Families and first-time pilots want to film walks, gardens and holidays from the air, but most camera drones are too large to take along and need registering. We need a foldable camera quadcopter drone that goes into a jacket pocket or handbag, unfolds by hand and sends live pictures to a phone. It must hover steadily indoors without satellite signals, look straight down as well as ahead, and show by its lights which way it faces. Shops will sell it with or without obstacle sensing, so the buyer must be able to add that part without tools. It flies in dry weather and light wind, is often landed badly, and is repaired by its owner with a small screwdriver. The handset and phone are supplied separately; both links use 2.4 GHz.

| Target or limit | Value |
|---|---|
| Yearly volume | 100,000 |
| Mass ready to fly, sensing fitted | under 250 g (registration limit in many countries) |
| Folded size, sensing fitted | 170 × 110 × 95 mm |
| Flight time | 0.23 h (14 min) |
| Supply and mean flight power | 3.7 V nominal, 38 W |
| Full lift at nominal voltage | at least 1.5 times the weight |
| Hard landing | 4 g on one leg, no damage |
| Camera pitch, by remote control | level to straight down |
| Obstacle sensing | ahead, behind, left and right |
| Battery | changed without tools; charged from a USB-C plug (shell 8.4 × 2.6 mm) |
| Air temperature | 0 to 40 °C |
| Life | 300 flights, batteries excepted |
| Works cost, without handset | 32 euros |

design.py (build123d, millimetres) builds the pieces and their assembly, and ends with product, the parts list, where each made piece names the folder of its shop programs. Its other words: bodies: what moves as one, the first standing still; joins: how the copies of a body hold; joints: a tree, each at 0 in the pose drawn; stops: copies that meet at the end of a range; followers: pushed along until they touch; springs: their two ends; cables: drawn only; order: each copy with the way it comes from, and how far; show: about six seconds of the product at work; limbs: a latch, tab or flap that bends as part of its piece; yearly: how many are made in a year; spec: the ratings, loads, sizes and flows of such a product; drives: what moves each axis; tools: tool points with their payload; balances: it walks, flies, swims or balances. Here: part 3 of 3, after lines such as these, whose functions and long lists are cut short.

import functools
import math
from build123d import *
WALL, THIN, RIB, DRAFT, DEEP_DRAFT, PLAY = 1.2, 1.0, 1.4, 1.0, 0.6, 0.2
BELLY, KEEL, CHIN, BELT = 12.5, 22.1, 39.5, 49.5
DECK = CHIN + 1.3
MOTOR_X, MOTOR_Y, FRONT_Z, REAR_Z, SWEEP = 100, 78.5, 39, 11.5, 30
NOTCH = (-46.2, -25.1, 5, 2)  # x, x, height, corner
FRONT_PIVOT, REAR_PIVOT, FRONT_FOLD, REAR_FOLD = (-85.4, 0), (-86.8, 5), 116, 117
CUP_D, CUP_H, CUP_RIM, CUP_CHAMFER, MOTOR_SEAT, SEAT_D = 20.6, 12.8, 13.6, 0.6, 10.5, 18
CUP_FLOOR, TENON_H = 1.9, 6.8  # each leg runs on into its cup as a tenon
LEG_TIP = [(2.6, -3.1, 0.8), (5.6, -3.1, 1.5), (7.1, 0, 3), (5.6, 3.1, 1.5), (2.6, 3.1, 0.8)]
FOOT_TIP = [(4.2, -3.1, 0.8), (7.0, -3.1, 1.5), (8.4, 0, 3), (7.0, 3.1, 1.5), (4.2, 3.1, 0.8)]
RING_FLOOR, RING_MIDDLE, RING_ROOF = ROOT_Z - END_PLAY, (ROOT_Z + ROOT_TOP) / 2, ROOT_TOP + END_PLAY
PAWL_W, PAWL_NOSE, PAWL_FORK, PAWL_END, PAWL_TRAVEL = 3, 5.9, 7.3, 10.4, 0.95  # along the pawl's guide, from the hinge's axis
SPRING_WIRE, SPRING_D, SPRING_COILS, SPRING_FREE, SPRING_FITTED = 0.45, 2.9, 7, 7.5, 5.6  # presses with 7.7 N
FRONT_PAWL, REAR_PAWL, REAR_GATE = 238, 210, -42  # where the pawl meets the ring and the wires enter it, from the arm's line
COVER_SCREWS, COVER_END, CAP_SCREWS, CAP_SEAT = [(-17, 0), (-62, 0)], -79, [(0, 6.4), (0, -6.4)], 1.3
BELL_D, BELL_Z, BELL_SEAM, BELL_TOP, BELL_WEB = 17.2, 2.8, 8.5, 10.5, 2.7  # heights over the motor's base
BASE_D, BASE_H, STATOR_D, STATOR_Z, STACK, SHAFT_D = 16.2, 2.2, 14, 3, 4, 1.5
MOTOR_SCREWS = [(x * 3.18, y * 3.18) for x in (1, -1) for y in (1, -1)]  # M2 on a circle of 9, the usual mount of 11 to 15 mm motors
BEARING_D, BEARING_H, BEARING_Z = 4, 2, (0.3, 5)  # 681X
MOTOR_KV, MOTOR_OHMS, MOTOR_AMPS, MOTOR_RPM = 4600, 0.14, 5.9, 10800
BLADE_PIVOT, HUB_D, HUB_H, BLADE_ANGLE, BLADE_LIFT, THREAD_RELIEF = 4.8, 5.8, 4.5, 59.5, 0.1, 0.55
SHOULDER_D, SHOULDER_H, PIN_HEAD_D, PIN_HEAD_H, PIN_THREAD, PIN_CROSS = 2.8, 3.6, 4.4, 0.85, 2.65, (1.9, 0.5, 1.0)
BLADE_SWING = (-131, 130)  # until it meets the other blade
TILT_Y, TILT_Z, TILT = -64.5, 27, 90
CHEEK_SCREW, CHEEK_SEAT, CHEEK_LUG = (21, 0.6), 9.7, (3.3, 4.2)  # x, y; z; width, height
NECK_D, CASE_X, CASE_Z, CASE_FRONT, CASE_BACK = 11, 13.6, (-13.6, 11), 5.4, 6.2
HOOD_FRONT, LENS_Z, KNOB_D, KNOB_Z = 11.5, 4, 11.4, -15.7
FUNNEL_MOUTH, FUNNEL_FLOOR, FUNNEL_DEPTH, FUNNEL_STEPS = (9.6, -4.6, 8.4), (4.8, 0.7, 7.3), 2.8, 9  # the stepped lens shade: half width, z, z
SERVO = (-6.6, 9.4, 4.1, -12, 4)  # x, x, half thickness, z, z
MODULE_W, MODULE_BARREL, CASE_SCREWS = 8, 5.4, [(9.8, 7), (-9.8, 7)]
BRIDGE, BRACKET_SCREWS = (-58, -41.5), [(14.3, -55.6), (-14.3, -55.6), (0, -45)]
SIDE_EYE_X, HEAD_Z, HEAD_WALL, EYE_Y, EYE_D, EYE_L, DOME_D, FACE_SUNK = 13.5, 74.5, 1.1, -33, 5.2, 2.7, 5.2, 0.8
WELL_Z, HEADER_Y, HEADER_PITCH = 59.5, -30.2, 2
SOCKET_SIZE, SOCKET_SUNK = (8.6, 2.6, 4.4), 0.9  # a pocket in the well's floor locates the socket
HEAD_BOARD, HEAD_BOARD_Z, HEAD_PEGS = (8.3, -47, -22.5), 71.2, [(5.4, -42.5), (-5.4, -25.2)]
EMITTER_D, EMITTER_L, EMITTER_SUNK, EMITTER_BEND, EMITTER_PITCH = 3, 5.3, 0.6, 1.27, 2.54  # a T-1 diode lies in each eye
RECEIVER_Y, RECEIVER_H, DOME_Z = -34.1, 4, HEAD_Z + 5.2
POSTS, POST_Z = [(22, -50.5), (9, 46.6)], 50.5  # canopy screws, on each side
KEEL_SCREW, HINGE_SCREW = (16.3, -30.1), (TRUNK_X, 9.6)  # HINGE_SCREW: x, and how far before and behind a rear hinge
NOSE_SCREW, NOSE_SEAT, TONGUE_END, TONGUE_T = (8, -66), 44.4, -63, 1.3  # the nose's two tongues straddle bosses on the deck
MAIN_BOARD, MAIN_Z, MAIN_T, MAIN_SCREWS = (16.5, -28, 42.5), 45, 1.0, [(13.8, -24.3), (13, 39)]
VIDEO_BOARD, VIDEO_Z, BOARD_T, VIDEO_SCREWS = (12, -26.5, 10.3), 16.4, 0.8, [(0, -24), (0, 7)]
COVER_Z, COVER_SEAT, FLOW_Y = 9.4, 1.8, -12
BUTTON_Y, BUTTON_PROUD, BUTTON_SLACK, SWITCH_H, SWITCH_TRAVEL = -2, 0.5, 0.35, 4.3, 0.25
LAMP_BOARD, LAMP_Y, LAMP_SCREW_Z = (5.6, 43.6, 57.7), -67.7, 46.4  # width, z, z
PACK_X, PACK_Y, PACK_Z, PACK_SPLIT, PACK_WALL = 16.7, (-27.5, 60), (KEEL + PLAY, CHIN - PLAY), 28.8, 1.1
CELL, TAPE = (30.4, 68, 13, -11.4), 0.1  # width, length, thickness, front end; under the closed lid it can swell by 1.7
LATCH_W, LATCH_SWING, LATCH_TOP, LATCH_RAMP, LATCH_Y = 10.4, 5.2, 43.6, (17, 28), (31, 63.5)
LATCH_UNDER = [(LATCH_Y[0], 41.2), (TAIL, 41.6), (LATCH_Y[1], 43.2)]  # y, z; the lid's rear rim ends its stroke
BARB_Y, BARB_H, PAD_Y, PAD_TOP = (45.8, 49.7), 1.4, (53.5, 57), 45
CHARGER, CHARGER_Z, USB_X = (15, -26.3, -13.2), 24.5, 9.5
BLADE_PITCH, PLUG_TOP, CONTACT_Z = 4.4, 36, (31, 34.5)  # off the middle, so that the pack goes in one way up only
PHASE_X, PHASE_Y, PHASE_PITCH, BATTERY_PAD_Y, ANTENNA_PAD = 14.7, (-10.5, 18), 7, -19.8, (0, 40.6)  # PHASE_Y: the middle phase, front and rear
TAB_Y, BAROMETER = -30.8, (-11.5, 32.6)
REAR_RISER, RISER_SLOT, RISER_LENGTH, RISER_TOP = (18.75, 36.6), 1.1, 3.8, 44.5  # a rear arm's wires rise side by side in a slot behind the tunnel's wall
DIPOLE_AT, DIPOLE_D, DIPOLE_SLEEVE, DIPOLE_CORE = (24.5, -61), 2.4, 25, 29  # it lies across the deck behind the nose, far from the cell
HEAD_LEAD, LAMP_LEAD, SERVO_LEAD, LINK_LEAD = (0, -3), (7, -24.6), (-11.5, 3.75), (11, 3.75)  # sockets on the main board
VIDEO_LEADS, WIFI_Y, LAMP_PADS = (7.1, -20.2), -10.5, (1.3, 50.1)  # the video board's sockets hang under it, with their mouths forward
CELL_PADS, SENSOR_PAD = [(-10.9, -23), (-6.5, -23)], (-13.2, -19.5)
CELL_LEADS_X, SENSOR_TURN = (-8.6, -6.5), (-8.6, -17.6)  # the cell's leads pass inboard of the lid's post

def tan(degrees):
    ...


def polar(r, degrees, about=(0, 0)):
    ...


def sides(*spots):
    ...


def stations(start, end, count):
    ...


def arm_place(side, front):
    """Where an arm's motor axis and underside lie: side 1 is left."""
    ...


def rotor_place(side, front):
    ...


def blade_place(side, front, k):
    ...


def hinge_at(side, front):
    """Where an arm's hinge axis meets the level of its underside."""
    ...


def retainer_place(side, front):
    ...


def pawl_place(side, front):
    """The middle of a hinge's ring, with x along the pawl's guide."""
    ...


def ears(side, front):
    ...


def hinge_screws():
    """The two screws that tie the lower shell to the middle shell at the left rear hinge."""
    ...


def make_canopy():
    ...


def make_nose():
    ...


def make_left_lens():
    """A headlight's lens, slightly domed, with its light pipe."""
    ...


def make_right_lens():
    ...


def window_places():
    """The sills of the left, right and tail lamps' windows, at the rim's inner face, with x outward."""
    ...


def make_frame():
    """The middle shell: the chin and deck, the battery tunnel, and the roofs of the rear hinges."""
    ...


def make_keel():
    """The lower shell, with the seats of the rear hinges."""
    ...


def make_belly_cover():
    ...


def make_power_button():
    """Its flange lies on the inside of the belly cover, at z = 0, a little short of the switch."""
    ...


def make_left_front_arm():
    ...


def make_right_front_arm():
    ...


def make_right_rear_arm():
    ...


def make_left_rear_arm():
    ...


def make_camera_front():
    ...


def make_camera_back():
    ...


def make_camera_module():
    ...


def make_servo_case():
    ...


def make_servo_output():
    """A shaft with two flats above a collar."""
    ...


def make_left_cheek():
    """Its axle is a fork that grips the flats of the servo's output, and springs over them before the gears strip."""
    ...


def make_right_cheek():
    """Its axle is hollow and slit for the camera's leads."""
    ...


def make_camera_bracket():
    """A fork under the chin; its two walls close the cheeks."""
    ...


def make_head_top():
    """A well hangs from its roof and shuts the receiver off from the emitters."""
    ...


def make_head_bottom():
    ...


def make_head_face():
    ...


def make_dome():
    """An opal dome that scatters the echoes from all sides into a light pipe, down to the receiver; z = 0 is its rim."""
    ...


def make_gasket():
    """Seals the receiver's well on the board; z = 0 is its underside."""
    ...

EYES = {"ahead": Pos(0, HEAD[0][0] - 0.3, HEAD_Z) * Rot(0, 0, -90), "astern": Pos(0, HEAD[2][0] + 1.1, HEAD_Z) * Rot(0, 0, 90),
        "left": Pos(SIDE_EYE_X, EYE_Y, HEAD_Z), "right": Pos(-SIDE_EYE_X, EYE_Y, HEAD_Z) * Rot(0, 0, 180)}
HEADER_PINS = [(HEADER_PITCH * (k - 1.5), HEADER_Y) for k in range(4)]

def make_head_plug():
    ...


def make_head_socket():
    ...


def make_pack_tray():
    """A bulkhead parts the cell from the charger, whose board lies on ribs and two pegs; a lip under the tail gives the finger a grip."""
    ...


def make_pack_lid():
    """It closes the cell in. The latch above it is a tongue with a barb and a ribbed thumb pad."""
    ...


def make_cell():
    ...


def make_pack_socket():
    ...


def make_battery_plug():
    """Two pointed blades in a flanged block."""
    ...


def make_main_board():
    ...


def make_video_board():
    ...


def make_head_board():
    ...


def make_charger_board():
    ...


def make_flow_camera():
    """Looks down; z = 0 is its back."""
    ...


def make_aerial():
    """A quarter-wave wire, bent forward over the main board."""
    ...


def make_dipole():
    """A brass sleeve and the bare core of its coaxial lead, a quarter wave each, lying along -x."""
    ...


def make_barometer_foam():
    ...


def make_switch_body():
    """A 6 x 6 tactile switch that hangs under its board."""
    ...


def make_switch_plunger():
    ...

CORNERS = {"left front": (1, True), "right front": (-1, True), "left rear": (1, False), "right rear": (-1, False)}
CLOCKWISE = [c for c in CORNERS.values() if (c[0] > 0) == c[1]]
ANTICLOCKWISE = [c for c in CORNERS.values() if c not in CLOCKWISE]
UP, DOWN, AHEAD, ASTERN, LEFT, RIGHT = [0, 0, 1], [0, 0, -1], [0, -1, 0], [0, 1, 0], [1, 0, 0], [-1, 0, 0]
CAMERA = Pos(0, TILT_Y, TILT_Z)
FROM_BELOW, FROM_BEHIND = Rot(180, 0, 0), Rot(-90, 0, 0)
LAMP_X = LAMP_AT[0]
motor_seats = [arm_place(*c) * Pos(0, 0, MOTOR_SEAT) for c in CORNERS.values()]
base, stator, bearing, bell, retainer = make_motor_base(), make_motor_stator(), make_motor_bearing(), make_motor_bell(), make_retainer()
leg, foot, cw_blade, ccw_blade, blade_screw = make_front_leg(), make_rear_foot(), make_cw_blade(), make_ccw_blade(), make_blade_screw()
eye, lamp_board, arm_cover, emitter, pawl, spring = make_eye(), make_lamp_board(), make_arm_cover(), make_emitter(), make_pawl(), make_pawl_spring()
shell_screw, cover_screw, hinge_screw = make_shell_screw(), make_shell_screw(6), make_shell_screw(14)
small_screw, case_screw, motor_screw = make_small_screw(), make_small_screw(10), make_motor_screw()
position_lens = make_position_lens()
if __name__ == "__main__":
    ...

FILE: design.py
    shell_screws = [*(Pos(*at, NOSE_SEAT + TONGUE_T) for at in sides(NOSE_SCREW)),
                    *(Pos(*at, FRONT_Z + RING_ROOF + WALL) for side in (1, -1) for at in ears(side, True)),
                    *(Pos(*at, KEEL - WALL) * FROM_BELOW for at in sides(KEEL_SCREW)),
                    *(Pos(*at, MAIN_Z + MAIN_T) for at in sides(*MAIN_SCREWS)),
                    *(Pos(*at, POST_Z - WALL) * FROM_BELOW for at in sides(*POSTS)),
                    *(Pos(*at, CHIN - 1.4) * FROM_BELOW for at in BRACKET_SCREWS),
                    *(Pos(*at, REAR_Z + RING_ROOF + WALL) for side in (1, -1) for at in ears(side, False))]
    arm_screws = [*((*at, NOTCH[2]) for at in COVER_SCREWS), *((*at, CAP_SEAT) for at in CAP_SCREWS)]
    assembly = Compound(children=[
        make_frame(),  # Middle shell-1
        make_canopy(),  # Upper shell-1
        make_keel(),  # Lower shell-1
        make_nose(),  # Nose-1
        make_left_lens(),  # Left headlight lens-1
        make_right_lens(),  # Right headlight lens-1
        *[place * position_lens for place in window_places()],  # Position lens
        make_belly_cover(),  # Belly cover-1
        Pos(0, BUTTON_Y, COVER_Z + WALL) * make_power_button(),  # Power button-1
        arm_place(1, True) * make_left_front_arm(),  # Left front arm-1
        arm_place(-1, True) * make_right_front_arm(),  # Right front arm-1
        arm_place(1, False) * make_left_rear_arm(),  # Left rear arm-1
        arm_place(-1, False) * make_right_rear_arm(),  # Right rear arm-1
        *[arm_place(*c) * arm_cover for c in CORNERS.values()],  # Arm cover
        *[arm_place(side, True) * leg for side in (1, -1)],  # Front leg
        *[arm_place(side, False) * foot for side in (1, -1)],  # Rear foot
        *[retainer_place(*c) * retainer for c in CORNERS.values()],  # Hinge retainer
        *[pawl_place(*c) * pawl for c in CORNERS.values()],  # Pawl
        *[pawl_place(*c) * Pos(PAWL_FORK, 0, 0) * Rot(0, 90, 0) * spring for c in CORNERS.values()],  # Pawl spring
        *[seat * base for seat in motor_seats],  # Motor base
        *[seat * stator for seat in motor_seats],  # Motor stator
        *[seat * Pos(0, 0, z) * bearing for seat in motor_seats for z in BEARING_Z],  # Motor bearing
        *[rotor_place(*c) * bell for c in CORNERS.values()],  # Motor bell
        *[blade_place(*c, k) * cw_blade for c in CLOCKWISE for k in (0, 1)],  # Clockwise blade
        *[blade_place(*c, k) * ccw_blade for c in ANTICLOCKWISE for k in (0, 1)],  # Anticlockwise blade
        *[blade_place(*c, k) * Pos(0, 0, -BLADE_LIFT) * blade_screw for c in CORNERS.values() for k in (0, 1)],  # Blade screw
        CAMERA * make_camera_bracket(),  # Camera bracket-1
        CAMERA * make_left_cheek(),  # Left cheek-1
        CAMERA * make_right_cheek(),  # Right cheek-1
        CAMERA * make_camera_front(),  # Camera front-1
        CAMERA * make_camera_back(),  # Camera back-1
        CAMERA * make_camera_module(),  # Camera module-1
        CAMERA * make_servo_case(),  # Tilt servo case-1
        CAMERA * make_servo_output(),  # Tilt servo output-1
        make_head_top(),  # Head top-1
        make_head_bottom(),  # Head bottom-1
        make_head_face(),  # Head face-1
        *[place * Rot(0, 90, 0) * eye for place in EYES.values()],  # Head eye
        *[place * Pos(-EMITTER_SUNK, 0, 0) * emitter for place in EYES.values()],  # Infrared emitter
        Pos(0, EYE_Y, DOME_Z) * make_dome(),  # Head dome-1
        Pos(0, 0, HEAD_BOARD_Z + BOARD_T) * make_gasket(),  # Receiver gasket-1
        Pos(0, 0, HEAD_BOARD_Z) * make_head_board(),  # Head board-1
        make_head_plug(),  # Head plug-1
        make_head_socket(),  # Head socket-1
        Pos(0, 0, MAIN_Z) * make_main_board(),  # Main board-1
        Pos(0, 0, VIDEO_Z) * make_video_board(),  # Video board-1
        *[Pos(side * LAMP_X, LAMP_Y, 0) * Rot(90, 0, 0) * lamp_board for side in (1, -1)],  # Headlight board
        Pos(0, FLOW_Y, VIDEO_Z) * make_flow_camera(),  # Flow camera-1
        Pos(0, BUTTON_Y, VIDEO_Z) * make_switch_body(),  # Power switch body-1
        Pos(0, BUTTON_Y, VIDEO_Z) * make_switch_plunger(),  # Power switch plunger-1
        Pos(*ANTENNA_PAD, MAIN_Z + MAIN_T) * make_aerial(),  # Aerial-1
        Pos(*DIPOLE_AT, DECK) * make_dipole(),  # Wi-Fi dipole-1
        Pos(*BAROMETER, MAIN_Z + MAIN_T) * make_barometer_foam(),  # Barometer foam-1
        make_battery_plug(),  # Battery plug-1
        make_pack_tray(),  # Pack tray-1
        make_pack_lid(),  # Pack lid-1
        make_cell(),  # Cell-1
        Pos(0, 0, CHARGER_Z) * make_charger_board(),  # Charger board-1
        make_pack_socket(),  # Pack socket-1
        *[place * shell_screw for place in shell_screws],  # Shell screw
        *[Pos(*at, VIDEO_Z - COVER_SEAT) * FROM_BELOW * cover_screw for at in VIDEO_SCREWS],  # Cover screw

        *[Pos(*at, BELLY + 1.3) * FROM_BELOW * hinge_screw for at in sides(*hinge_screws())],  # Hinge screw
        *[arm_place(*c) * Pos(*at) * FROM_BELOW * small_screw for c in CORNERS.values() for at in arm_screws],  # Small screw
        *[Pos(side * LAMP_X, LAMP_Y, LAMP_SCREW_Z) * FROM_BEHIND * small_screw for side in (1, -1)],  # Small screw
        *[CAMERA * Pos(*at, CHEEK_SEAT + WALL) * small_screw for at in sides(CHEEK_SCREW)],  # Small screw
        *[CAMERA * Pos(x, CASE_BACK, z) * FROM_BEHIND * case_screw for x, z in CASE_SCREWS],  # Camera screw
        *[seat * Pos(*at, -CUP_FLOOR) * FROM_BELOW * motor_screw for seat in motor_seats for at in MOTOR_SCREWS],  # Motor screw
    ])


def copies(piece, first, count=1):
    return [f"{piece}-{first + k}" for k in range(count)]


def put(names, way=None, travel=15):
    return {"put": [names] if isinstance(names, str) else names, **({"from": way, "travel": travel} if way else {})}


def group(name, *steps):
    return {"group": name, "steps": list(steps)}


def made(name, material, finish):
    return {name: {"folder": name.lower().replace(" ", "_"), "material": material, "finish": finish}}


def tapped(spots, start, end):
    return [{"male": False, "d": 2, "pitch": 0.4, "from": [*at, start], "to": [*at, end]} for at in spots]


def blade_copy(corner, k):
    hand, name = (CLOCKWISE, "Clockwise") if corner in CLOCKWISE else (ANTICLOCKWISE, "Anticlockwise")
    return f"{name} blade-{2 * hand.index(corner) + k + 1}"


def blades_folded(name):
    """Both blades of a rotor laid back along their arm."""
    return {f"{name} blade {k + 1}": CORNERS[name][0] * way for k, way in enumerate((90, -90))}


def spun(turns):
    return {f"{name} rotor": 360 * turns * (-1 if corner in CLOCKWISE else 1) for name, corner in CORNERS.items()}


SILVER, BLACK = "#b9bbbe paint", "#1c1c1e plastic"
MOTOR = f"brushless outrunner motor 1404, {MOTOR_KV} KV, {MOTOR_OHMS} ohm, 3.7 V, 6 A, shaft 1.5, two ball bearings 681X"
SERVO_UNIT = "micro servo 2.5 g, coreless motor, spur gears 200:1, potentiometer, 3.7 V, 0.025 N m"
SWITCH = "push switch PTS645, 6 mm square, 4.3 high, 12 V 50 mA"
BUTTON_TRAVEL = BUTTON_SLACK + SWITCH_TRAVEL
FULL_THRUST, KNOCK = 1.13, 10  # newtons: a rotor on a full cell, and a landing at 4 g on one foot
pieces = {}
for name in ["Middle shell", "Upper shell", "Lower shell", "Nose", "Belly cover", "Front leg", "Rear foot", "Pack tray", "Pack lid", "Arm cover",
             *(f"{c.capitalize()} arm" for c in CORNERS)]:
    pieces |= made(name, "ABS", SILVER)
for name in ["Camera bracket", "Left cheek", "Right cheek", "Camera front", "Camera back", "Head top", "Head bottom", "Head eye", "Power button"]:
    pieces |= made(name, "ABS", BLACK)
for name, material, finish in [("Left headlight lens", "PC", "clear"), ("Right headlight lens", "PC", "clear"),
                               ("Position lens", "PC", "clear"), ("Head face", "PC", "#808285 plastic"),
                               ("Head dome", "PC", "#77797c plastic"),
                               ("Hinge retainer", "acetal (POM)", "white plastic"), ("Pawl", "acetal (POM)", "white plastic"),
                               ("Pawl spring", "spring steel", "steel"), ("Clockwise blade", "PA6", BLACK), ("Anticlockwise blade", "PA6", BLACK),
                               ("Blade screw", "cold-heading steel C10C", "blackened steel"),
                               *((f"{which} board", "FR4", "blue") for which in ("Main", "Video", "Head", "Headlight", "Charger"))]:
    pieces |= made(name, material, finish)
pieces["Blade screw"]["threads"] = [{"male": True, "d": 2, "pitch": 0.4, "from": [0, 0, -0.4], "to": [0, 0, -PIN_THREAD]}]
pieces |= {
    "Motor base": {"bought": MOTOR, "material": "aluminium", "finish": "aluminium", "grams": 1.2, "threads": tapped(MOTOR_SCREWS, 0, BASE_H)},
    "Motor stator": {"bought": MOTOR, "material": "copper on silicon steel", "finish": "copper", "grams": 3.3},
    "Motor bearing": {"bought": MOTOR, "material": "bearing steel", "finish": "steel", "grams": 0.15},
    "Motor bell": {"bought": MOTOR, "material": "aluminium, steel and NdFeB", "finish": "aluminium", "grams": 4.2,
                   "threads": tapped(sides((BLADE_PIVOT, 0)), BELL_TOP - THREAD_RELIEF, BELL_TOP - BELL_WEB)},
    "Tilt servo case": {"bought": SERVO_UNIT, "material": "ABS", "finish": "blue plastic", "grams": 2.4},
    "Tilt servo output": {"bought": SERVO_UNIT, "material": "PA6", "finish": "white plastic", "grams": 0.1},
    "Camera module": {"bought": "USB camera module 8 x 8, 720p, 3.3 V 0.4 W, with lead", "material": "glass and plastic", "finish": "#0c0c10 plastic",
                      "grams": 1.2},
    "Flow camera": {"bought": "optical flow camera module 8 x 8, serial, 3.3 V 0.1 W", "material": "glass and plastic", "finish": "black plastic",
                    "grams": 0.8},
    "Power switch body": {"bought": SWITCH, "material": "PA6", "finish": "black plastic", "grams": 0.25},
    "Power switch plunger": {"bought": SWITCH, "material": "acetal", "finish": "grey plastic", "grams": 0.03},
    "Infrared emitter": {"bought": "infrared LED T-1, 940 nm, narrow beam, 1.4 V, 0.02 W (flashes of 100 mA)", "material": "epoxy",
                         "finish": "#14141c plastic", "grams": 0.1},
    "Receiver gasket": {"bought": "self-adhesive black foam frame 10.8 x 10.2 x 0.8", "material": "foam", "finish": "black foam", "grams": 0.01},
    "Head plug": {"bought": "pin header 1 x 4, pitch 2.0, long pins", "material": "brass in PA6", "finish": "black plastic", "grams": 0.2},
    "Head socket": {"bought": "pin socket 1 x 4, pitch 2.0, solder tails", "material": "phosphor bronze in PA6", "finish": "black plastic", "grams": 0.25},
    "Battery plug": {"bought": "blade battery connector, 2 poles, male, flanged, 25 A", "material": "brass in PA6", "finish": "black plastic", "grams": 2},
    "Pack socket": {"bought": "blade battery connector, 2 poles, female, 25 A", "material": "phosphor bronze in PA6", "finish": "black plastic", "grams": 1.2},
    "Cell": {"bought": "lithium polymer pouch cell 133068, 3.7 V, 3000 mAh, 10 C, with 30 A protection board, thermistor and leads",
             "material": "foil pouch, lithium polymer", "finish": "silver foil", "grams": 57},
    "Aerial": {"bought": "wire aerial 2.4 GHz, quarter wave, 0.8 x 31", "material": "copper", "finish": "white plastic", "grams": 0.1},
    "Wi-Fi dipole": {"bought": "sleeve dipole antenna 2.4 GHz, half wave, 2.4 x 54, with coaxial lead and U.FL plug", "material": "brass",
                     "finish": "brass", "grams": 0.7},
    "Barometer foam": {"bought": "self-adhesive open-cell foam cap 4 x 5 x 3", "material": "foam", "finish": "black foam", "grams": 0.01},
    "Shell screw": {"bought": "TAPPING 1.7x5"}, "Cover screw": {"bought": "TAPPING 1.7x6"}, "Hinge screw": {"bought": "TAPPING 1.7x14"},
    "Small screw": {"bought": "TAPPING 1.4x4"}, "Camera screw": {"bought": "TAPPING 1.4x10"},
    "Motor screw": {"bought": "ISO7045 M2x4"},
}

bodies = {"fuselage": ["Middle shell-1"], "camera": ["Camera front-1", "Camera back-1", "Camera module-1", "Tilt servo case-1", *copies("Camera screw", 1, 2)],
          "pack": ["Pack tray-1", "Pack lid-1", "Cell-1", "Charger board-1", "Pack socket-1"], "button": ["Power button-1"],
          "plunger": ["Power switch plunger-1"],
          "head": ["Head bottom-1", "Head top-1", "Head face-1", "Head dome-1", *copies("Head eye", 1, 4), "Head board-1", "Head plug-1",
                   *copies("Infrared emitter", 1, 4), "Receiver gasket-1"]}
joints, stops, drives, springs, followers, arm_groups, blade_steps = [], [], [], [], [], [], []
for n, (name, corner) in enumerate(CORNERS.items()):
    side, front = corner
    beam, cover, cap = f"{name.capitalize()} arm-1", f"Arm cover-{n + 1}", f"{'Front leg' if front else 'Rear foot'}-{n % 2 + 1}"
    motor = [f"Motor base-{n + 1}", f"Motor stator-{n + 1}", *copies("Motor bearing", 2 * n + 1, 2)]
    bell_copy, pawl_copy, spring_copy, shell = f"Motor bell-{n + 1}", f"Pawl-{n + 1}", f"Pawl spring-{n + 1}", "Middle shell-1" if front else "Lower shell-1"
    motor_screws, small_screws, fold = copies("Motor screw", 4 * n + 1, 4), copies("Small screw", 4 * n + 1, 4), FRONT_FOLD if front else REAR_FOLD
    bodies[f"{name} arm"] = [beam, cover, cap, *motor, *motor_screws, *small_screws]
    bodies[f"{name} rotor"] = [bell_copy, *copies("Blade screw", 2 * n + 1, 2)]
    behind = name.replace("front", "rear")  # a front leg passes its rear arm only when that is folded
    first = blades_folded(name) | (blades_folded(behind) | {f"{behind} fold": REAR_FOLD} if front else {})
    joints.append({"name": f"{name} fold", "type": "hinge", "on": "fuselage", "moves": f"{name} arm", "at": hinge_at(*corner) + Vector(0, 0, RING_MIDDLE),
                   "axis": UP if corner in CLOCKWISE else DOWN,
                   "range": [0, fold], "after": first, "holds_by": [pawl_copy, beam], "lifted": True})
    stops += [{"joint": f"{name} fold", "at": at, "between": [beam, shell]} for at in (0, fold)]
    bodies[f"{name} pawl"] = [pawl_copy]
    guide = pawl_place(*corner).x_axis
    fork = guide.position + guide.direction * PAWL_FORK
    joints.append({"name": f"{name} pawl", "type": "slide", "on": "fuselage", "moves": f"{name} pawl", "at": fork, "axis": guide.direction,
                   "range": [0, PAWL_TRAVEL]})
    stops += [{"joint": f"{name} pawl", "at": at, "between": [pawl_copy, other]} for at, other in ((0, beam), (PAWL_TRAVEL, shell))]
    followers.append({"joint": f"{name} pawl", "between": [pawl_copy, beam], "toward": -1})
    springs.append({"copy": spring_copy, "from": [f"{name} pawl", fork], "to": ["fuselage", fork + guide.direction * SPRING_FITTED]})
    arm_groups.append(group(f"{name} pawl", put(pawl_copy), put(spring_copy, guide.direction)))
    joints.append({"name": f"{name} rotor", "type": "hinge", "on": f"{name} arm", "moves": f"{name} rotor",
                   "at": rotor_place(*corner).position + Vector(0, 0, STATOR_Z), "axis": UP})
    drives.append({"joint": f"{name} rotor", "by": [motor[1], bell_copy], "rated": 0.007, "peak": 0.011, "speed": 63000})
    for k in (0, 1):
        bodies[f"{name} blade {k + 1}"] = [blade_copy(corner, k)]
        joints.append({"name": f"{name} blade {k + 1}", "type": "hinge", "on": f"{name} rotor", "moves": f"{name} blade {k + 1}",
                       "at": blade_place(*corner, k).position + Vector(0, 0, HUB_H / 2), "axis": UP,
                       "range": list(BLADE_SWING) if corner in CLOCKWISE else [-BLADE_SWING[1], -BLADE_SWING[0]]})
    arm_groups.append(group(f"{name} arm", put(beam), put([*motor, bell_copy], UP), put(motor_screws, DOWN), put(cover, DOWN), put(cap, DOWN),
                            put(small_screws, DOWN)))
    blade_steps += [put([blade_copy(corner, k) for k in (0, 1)], UP), put(copies("Blade screw", 2 * n + 1, 2), UP)]
joints += [
    {"name": "camera tilt", "type": "hinge", "on": "fuselage", "moves": "camera", "at": [0, TILT_Y, TILT_Z], "axis": LEFT, "range": [0, TILT]},
    {"name": "battery", "type": "slide", "on": "fuselage", "moves": "pack", "at": [0, 15, PACK_SPLIT], "axis": ASTERN, "range": [0, 80], "comes_out": True,
     "after": {"battery latch": LATCH_SWING}, "holds_by": ["battery latch", "Middle shell-1"]},
    # The switch's own spring returns its plunger, and the button falls back the rest of the way by its weight
    {"name": "power button", "type": "slide", "on": "fuselage", "moves": "button", "at": [0, BUTTON_Y, COVER_Z], "axis": UP, "range": [0, BUTTON_TRAVEL],
     "holds_by": "hand"},
    {"name": "power switch", "type": "slide", "on": "fuselage", "moves": "plunger", "at": [0, BUTTON_Y, VIDEO_Z - SWITCH_H], "axis": UP,
     "range": [0, SWITCH_TRAVEL]},
    {"name": "obstacle head", "type": "slide", "on": "fuselage", "moves": "head", "at": [0, EYE_Y, WELL_Z], "axis": UP, "range": [0, 12], "comes_out": True,
     "holds_by": ["Head plug-1", "Head socket-1"]},
]
followers.append({"joint": "power switch", "between": ["Power switch plunger-1", "Power button-1"], "toward": -1})
limbs = [{"name": "battery latch", "of": "Pack lid-1", "box": [[-LATCH_W / 2 - 0.3, LATCH_Y[0], LATCH_UNDER[0][1] - 0.3],
                                                               [LATCH_W / 2 + 0.3, LATCH_Y[1] + 0.3, PAD_TOP + 1]],
          "at": [0, LATCH_Y[0], (LATCH_UNDER[0][1] + LATCH_TOP) / 2], "axis": RIGHT, "range": [0, LATCH_SWING]}]
stops += [{"joint": "battery", "at": 0, "between": ["Pack tray-1", "Battery plug-1"]},
          {"joint": "power button", "at": 0, "between": ["Power button-1", "Belly cover-1"]},
          {"joint": "power switch", "at": SWITCH_TRAVEL, "between": ["Power switch plunger-1", "Power switch body-1"]},
          {"joint": "obstacle head", "at": 0, "between": ["Head bottom-1", "Upper shell-1"]}]
drives.append({"joint": "camera tilt", "by": ["Tilt servo output-1", "Tilt servo case-1"], "rated": 0.01, "peak": 0.015, "speed": 60})  # the fork slips at peak
all_blades = {joint: value for name in CORNERS for joint, value in blades_folded(name).items()}


def lead(d, finish, *runs):
    """A cable through runs of (body, corner, corner, ...), bent at each corner to a little over three diameters."""
    path = [(body, Vector(p)) for body, *points in runs for p in points]
    ways = [(b - a).normalized() for (_, a), (_, b) in zip(path, path[1:])]
    through = [[*path[0], ways[0]]]
    for (body, corner), a, b in zip(path[1:], ways, ways[1:]):
        half, r = math.radians(a.get_angle(b)) / 2, 3.05 * d
        through += [[body, corner - a * r * math.tan(half), a], [body, corner + b * r * math.tan(half), b]] if half > 0.05 else [[body, corner, a]]
    return {"d": d, "finish": f"{finish} plastic", "through": [*through, [*path[-1], ways[-1]]]}


def strand(corners, offset):
    """The corners of one wire of a bundle, which starts out so far beside the bundle's middle."""
    ways, beside = [(b - a).normalized() for a, b in zip(corners, corners[1:])], [corners[0] + offset]
    for corner, a, b in zip(corners[1:], ways, ways[1:]):
        share = offset.dot(b) / (1 + a.dot(b))
        beside.append(corner + offset - a * share)
        offset -= (a + b) * share
    return [*beside, corners[-1] + offset]


def phase_wire(name, k):
    """From the stator along the arm's channel, then as a loose bundle up the hinge's axis and over to the main board; k is -1, 0 or 1.

    Nothing grips the bundle between the arm's cover and the board. At the rear it makes a slack loop in the blister, so that 40 mm of it share the fold's twist.
    """
    side, front = corner = CORNERS[name]
    (x, y), hand, across, stacked, level = FRONT_PIVOT if front else REAR_PIVOT, 1 if corner in CLOCKWISE else -1, 0.95 * k, 7.7 + 0.92 * k, 7.05
    on_arm = lambda u, v, w: (arm_place(*corner) * Pos(u, v * hand, w)).position
    in_arm = [on_arm(*p) for p in ((-6.3, across, MOTOR_SEAT + STATOR_Z), (-6.3, across, 7.4), (-10.6, across, 7.4), (-14.6, -2.7 * hand, stacked),
                                   (-64.5, -2.7 * hand, stacked))]
    root = [on_arm(-71.5, 0, level), *([] if front else [on_arm(x + y / tan(-REAR_GATE), 0, level)]), on_arm(x, y, level)]
    hinge, top, (riser_x, riser_y), loop = hinge_at(*corner), MAIN_Z + MAIN_T, REAR_RISER, KEEL + 4.2
    if front:
        free, rise, high, pad = [Vector(hinge.X, hinge.Y, top + 4)], [], top + 9 + k, PHASE_Y[0] + k * PHASE_PITCH
    else:
        free = [Vector(*p) for p in ((hinge.X, hinge.Y, loop), (hinge.X - side * 2.5, riser_y, loop), (side * riser_x, riser_y, loop + 0.6))]
        rise = [Vector(side * u, riser_y - across, w) for u, w in ((riser_x, loop + 0.6), (riser_x, DECK + 0.8), (riser_x - 1.3, MAIN_Z))]
        high, pad = top + 3.9 - k, PHASE_Y[1] + k * PHASE_PITCH
    bundle = strand(root + free, on_arm(0, *polar(0.55, 90 - 120 * k)) - on_arm(0, 0, 0))
    last = (bundle + rise)[-1]
    return lead(0.9, ("red", "black", "white")[k], (f"{name} arm", *in_arm, *bundle[:len(root)]),
                ("fuselage", *bundle[len(root):-1], *rise, (last.X, last.Y, high), (side * PHASE_X, pad, high), (side * PHASE_X, pad, top)))


def out_of_camera(z, x):
    """A lead's way from the hollow axle through the right cheek and then level astern."""
    return (x, TILT_Y, TILT_Z + z), (x, TILT_Y + 6.4, TILT_Z + z)


# Rails: VBAT, 3.7 V from the cell through the blade connector, 9 A in hover and 24 A at most, on short 20 AWG leads and a plane of the main board;
#   3.0 V, 0.2 A from the main board's regulator, which the key starts and the flight controller holds;
#   3.3 V, 0.55 A from the video board's regulator, behind a step-up converter that holds 4.0 V from a cell as low as 2.5 V;
#   5 V, 0.9 A from USB-C into the pack's 1 A switching charger.
# Four rotor motors: 5.9 A peak each, 3.4 A rms in a transistor, from a six-transistor bridge on the main board, by three 26 AWG wires.
#   The bridges sense the back EMF, so there is no encoder or brake; they start a rotor at a quarter of the voltage, and drop one that gives no EMF.
# Tilt servo: VBAT through a 0.5 A resettable fuse and a transistor, and a pulse from the flight controller, by three wires.
# Headlights: VBAT through a 0.35 A resettable fuse and a transistor, by two wires each.
# Flank and tail lamps: side-view LEDs on the main board's edge, red left, green right and blue astern, 20 mA each from VBAT through a transistor.
# Video board: VBAT, 0.9 A from a sagging cell, through a 1.5 A chip fuse, by the link lead.
# Front camera: USB to the video board, by the camera lead.  Wi-Fi dipole: to the video board, by its coaxial lead, with slack to plug it outside the bay.
# Flow camera and power key: soldered to the video board, and on to the main board by the link lead.
# Obstacle head: 3.0 V and a serial line, by three wires to its socket.  Cell thermistor: to the charger, by one wire.
# Inertial sensor, barometer and receiver: on the main board.
# Stop: the handset's stop key or the power key turns all bridges off, and without the 3.0 V they stay off; drawing the pack isolates them.
BOARD_TOP, VIDEO_TOP, CHARGER_TOP = MAIN_Z + MAIN_T, VIDEO_Z + BOARD_T, CHARGER_Z + BOARD_T
SOCKET_MOUTH, PLUG_Z = VIDEO_LEADS[1] - 2.6, VIDEO_Z - 1.5
cables = [phase_wire(name, k) for name in CORNERS for k in (-1, 0, 1)]
for colour, side, start, (x, y) in zip(("red", "black"), (1, -1), CELL_LEADS_X, CELL_PADS):
    tab = side * BLADE_PITCH / 2
    cables.append(lead(1.8, colour, ("fuselage", (tab, TAB_Y, CHIN - 1.5), (tab, TAB_Y, BOARD_TOP + 5.7), (tab, BATTERY_PAD_Y, BOARD_TOP + 5.7),
                                     (tab, BATTERY_PAD_Y, BOARD_TOP))))
    cables.append(lead(1.8, colour, ("pack", (start, CELL[3], 33), (x, y, 33), (x, y, CHARGER_TOP))))
    for hand in (1, -1):
        x, socket = hand * LAMP_X + side * LAMP_PADS[0], hand * LAMP_LEAD[0] + side / 2
        cables.append(lead(0.8, colour, ("fuselage", (x, LAMP_Y, LAMP_PADS[1]), (x, LAMP_Y + 4, LAMP_PADS[1]), (socket + hand * 2, -56, 55.5),
                                         (socket, LAMP_LEAD[1], 55.5), (socket, LAMP_LEAD[1], BOARD_TOP))))
cables += [
    lead(0.7, "white", ("pack", (SENSOR_TURN[0], CELL[3], 30), (*SENSOR_TURN, 30), (*SENSOR_PAD, 30), (*SENSOR_PAD, CHARGER_TOP))),
    *(lead(0.6, colour, ("fuselage", (*tail, WELL_Z - SOCKET_SUNK - 2.4), (*tail, 54.1), (x, HEAD_LEAD[1], 54.1), (x, HEAD_LEAD[1], BOARD_TOP)))
      for colour, tail, x in zip(("red", "black", "white"), HEADER_PINS, stations(HEAD_LEAD[0] - 1.5, HEAD_LEAD[0] + 0.5, 3))),
    lead(1.4, "grey", ("fuselage", (*LINK_LEAD, BOARD_TOP), (*LINK_LEAD, 53), (LINK_LEAD[0], -29.6, 53), (9.4, -29.6, PLUG_Z),
                       (VIDEO_LEADS[0] + 1, SOCKET_MOUTH, PLUG_Z))),
    lead(1.0, "black", ("camera", (2, TILT_Y - SERVO[2] - 0.3, TILT_Z + 7), (0.5, TILT_Y, TILT_Z + 7), (-5.4, TILT_Y, TILT_Z + 7),
                        (-9.4, TILT_Y, TILT_Z + 0.6)),
         ("fuselage", *out_of_camera(0.6, -22.8), (-22.8, TILT_Y + 6.4, 46), (-10.2, -51, 46), (-10.2, TAB_Y, 46), (-9.4, -29.6, PLUG_Z),
          (-VIDEO_LEADS[0] - 0.5, SOCKET_MOUTH, PLUG_Z))),
    *(lead(0.6, colour, ("camera", (SERVO[0], TILT_Y + 0.65 * k, TILT_Z - 0.6), (-11, TILT_Y + 0.65 * k, TILT_Z - 0.6)),
           ("fuselage", (x, TILT_Y + 0.65 * k, TILT_Z - 0.6), (x, TILT_Y + 6.4, TILT_Z - 0.6), (x, TILT_Y + 6.4, 44.5), (0.65 * k - 14.5, -55.5 - 0.4 * k, 49),
            (SERVO_LEAD[0] + k, -30, 53),
            (SERVO_LEAD[0] + k, SERVO_LEAD[1], 53), (SERVO_LEAD[0] + k, SERVO_LEAD[1], BOARD_TOP)))
      for k, colour in zip((-1, 0, 1), ("orange", "red", "brown")) for x in [0.65 * k - 21.2]),
    lead(0.9, "grey", ("fuselage", (*DIPOLE_AT, DECK + DIPOLE_D / 2), (DIPOLE_AT[0] + 3.2, DIPOLE_AT[1], DECK + DIPOLE_D / 2), (DIPOLE_AT[0] + 3.2, -56, 47.5),
                       (-3, -56, 47.5), (-3, -48, 47.5), (10, -48, 49), (10, -31.4, 49), (10, -31.4, VIDEO_TOP + 2.3), (7.1, WIFI_Y - 6, VIDEO_TOP + 2.3))),
]

product = {
    "name": "Folding camera quadcopter",
    "yearly": 100000,
    "pieces": pieces,
    "bodies": bodies,
    "joins": [["Left headlight lens-1", "Nose-1", "glue"], ["Right headlight lens-1", "Nose-1", "glue"],
              *([lens, "Middle shell-1", "glue"] for lens in copies("Position lens", 1, 3)),
              *([f"Arm cover-{n}", f"{name.capitalize()} arm-1", "glue"] for n, name in enumerate(CORNERS, 1)),  # solvent cement
              ["Camera module-1", "Camera front-1", "glue"],
              ["Head top-1", "Head bottom-1", "glue"], ["Head face-1", "Head bottom-1", "glue"], ["Head dome-1", "Head top-1", "glue"],
              ["Head eye-1", "Head face-1", "glue"],
              *([eye_copy, "Head bottom-1", "glue"] for eye_copy in copies("Head eye", 2, 3)),
              *([diode, "Head board-1", "solder"] for diode in copies("Infrared emitter", 1, 4)), ["Receiver gasket-1", "Head board-1", "glue"],
              ["Head plug-1", "Head board-1", "solder"], ["Head socket-1", "Upper shell-1", "glue"],
              ["Aerial-1", "Main board-1", "solder"], ["Barometer foam-1", "Main board-1", "glue"], ["Wi-Fi dipole-1", "Middle shell-1", "glue"],
              ["Flow camera-1", "Video board-1", "solder"], ["Power switch body-1", "Video board-1", "solder"],
              ["Cell-1", "Pack tray-1", "glue"],  # by double-sided tape
              ["Pack socket-1", "Charger board-1", "solder"], ["Pack lid-1", "Pack tray-1", "weld"]],
    "joints": joints,
    "stops": stops,
    "limbs": limbs,
    "followers": followers,
    "springs": springs,
    "drives": drives,
    "tools": [{"on": "Camera module-1", "at": [0, TILT_Y - HOOD_FRONT + FUNNEL_DEPTH, TILT_Z + LENS_Z], "payload_kg": 0}],
    "balances": True,
    "cables": cables,
    "order": [
        *arm_groups,
        group("nose", put("Nose-1"), put(["Left headlight lens-1", "Right headlight lens-1"], AHEAD), put(copies("Headlight board", 1, 2), ASTERN),
              put(copies("Small screw", 17, 2), ASTERN)),
        group("lower shell", put("Lower shell-1"), put("@left rear arm", UP), put("@right rear arm", UP), put("@left rear pawl", UP),
              put("@right rear pawl", UP), put(copies("Hinge retainer", 3, 2), UP), put(copies("Shell screw", 20, 4), UP)),
        group("main board", put("Main board-1"), put(["Aerial-1", "Barometer foam-1"], UP)),
        group("upper shell", put("Upper shell-1"), put("Head socket-1", UP)),
        group("video board", put("Video board-1"), put("Flow camera-1", DOWN), put(["Power switch body-1", "Power switch plunger-1"], DOWN)),
        group("belly cover", put("Belly cover-1"), put("Power button-1", UP)),
        group("camera", put("Camera front-1"), put("Camera module-1", ASTERN), put(["Tilt servo case-1", "Tilt servo output-1"], ASTERN),
              put("Camera back-1", ASTERN), put(copies("Camera screw", 1, 2), ASTERN)),
        group("camera mount", put("Camera bracket-1"), put("@camera", AHEAD, 25), put("Left cheek-1", LEFT), put("Right cheek-1", RIGHT),
              put(copies("Small screw", 19, 2), UP)),
        group("head board", put("Head board-1"), put("Head plug-1", DOWN), put("Receiver gasket-1", UP), put(copies("Infrared emitter", 1, 4), UP)),
        group("head top", put("Head top-1"), put("Head dome-1", UP)),
        group("head", put("Head bottom-1"), put("@head board", UP, 20), put("@head top", UP), put("Head face-1", AHEAD), put("Head eye-1", AHEAD),
              put("Head eye-2", ASTERN), put("Head eye-3", LEFT), put("Head eye-4", RIGHT)),
        group("charger", put("Charger board-1"), put("Pack socket-1", UP)),
        group("pack", put("Pack tray-1"), put("@charger", UP), put("Cell-1", UP), put("Pack lid-1", UP)),
        put("Middle shell-1"), put(copies("Position lens", 1, 3), UP), put("Battery plug-1", DOWN, 20), put("Wi-Fi dipole-1", UP, 20),
        put("@nose", AHEAD, 20), put(copies("Shell screw", 1, 2), UP, 25),
        put("@left front arm", UP, 20), put("@right front arm", UP, 20), put("@left front pawl", UP), put("@right front pawl", UP),
        put(copies("Hinge retainer", 1, 2), UP), put(copies("Shell screw", 3, 4), UP),
        put("@lower shell", DOWN, 25), put(copies("Hinge screw", 1, 4), DOWN, 20), put(copies("Shell screw", 7, 2), DOWN),
        # Every lead is threaded and plugged while both its ends lie open: the belly is closed after the camera, and the canopy last
        put("@camera mount", DOWN, 30), put(copies("Shell screw", 17, 3), DOWN, 30),
        put("@video board", DOWN), put("@belly cover", DOWN), put(copies("Cover screw", 1, 2), DOWN),
        put("@main board", UP), put(copies("Shell screw", 9, 4), UP),
        put("@upper shell", UP, 20), put(copies("Shell screw", 13, 4), DOWN, 45),
        *blade_steps, put("@head", UP), put("@pack", ASTERN, 85),
    ],
    "show": [
        {"move": {"power button": BUTTON_TRAVEL}, "seconds": 0.2}, {"move": {"power button": 0}, "seconds": 0.2}, {"light": True, "seconds": 0.2},
        {"move": spun(5) | {"camera tilt": TILT}, "seconds": 1.6, "steady": True}, {"move": spun(9) | {"camera tilt": 0}, "seconds": 1.3, "steady": True},
        {"move": all_blades, "seconds": 0.6}, {"move": {"left rear fold": REAR_FOLD, "right rear fold": REAR_FOLD}, "seconds": 0.9},
        {"move": {"left front fold": FRONT_FOLD, "right front fold": FRONT_FOLD}, "seconds": 0.9},
        {"move": {"left front fold": 0, "right front fold": 0}, "seconds": 0.7}, {"move": {"left rear fold": 0, "right rear fold": 0}, "seconds": 0.7},
        {"move": dict.fromkeys(all_blades, 0), "seconds": 0.4},
    ],
    "spec": {"grams": 236, "volts": 3.7, "watts": 38, "run_hours": 0.23,
             "loads": [*({"on": f"Motor base-{n}", "newtons": FULL_THRUST, "way": UP} for n in range(1, 5)),
                       {"on": "Front leg-1", "newtons": KNOCK, "way": UP, "at": (arm_place(1, True) * Pos(LEG_TIP[1][0], 0, -FRONT_Z)).position},
                       {"on": "Front leg-2", "newtons": KNOCK, "way": -arm_place(-1, True).x_axis.direction,
                        "at": (arm_place(-1, True) * Pos(LEG_TIP[2][0], 0, 2 - FRONT_Z)).position},
                       {"on": "Front leg-1", "newtons": KNOCK, "way": -arm_place(1, True).y_axis.direction,
                        "at": (arm_place(1, True) * Pos(*LEG_TIP[4][:2], 2 - FRONT_Z)).position},
                       {"on": "Left rear arm-1", "newtons": KNOCK, "way": arm_place(1, False).y_axis.direction,
                        "at": (arm_place(1, False) * Pos(0, -CUP_D / 2, RING_MIDDLE)).position},
                       {"on": "Rear foot-1", "newtons": KNOCK, "way": UP, "at": (arm_place(1, False) * Pos(FOOT_TIP[1][0], 0, -REAR_Z)).position},
                       {"on": "Camera front-1", "newtons": KNOCK, "way": ASTERN, "at": [0, TILT_Y - HOOD_FRONT, TILT_Z - 6]}]},
}
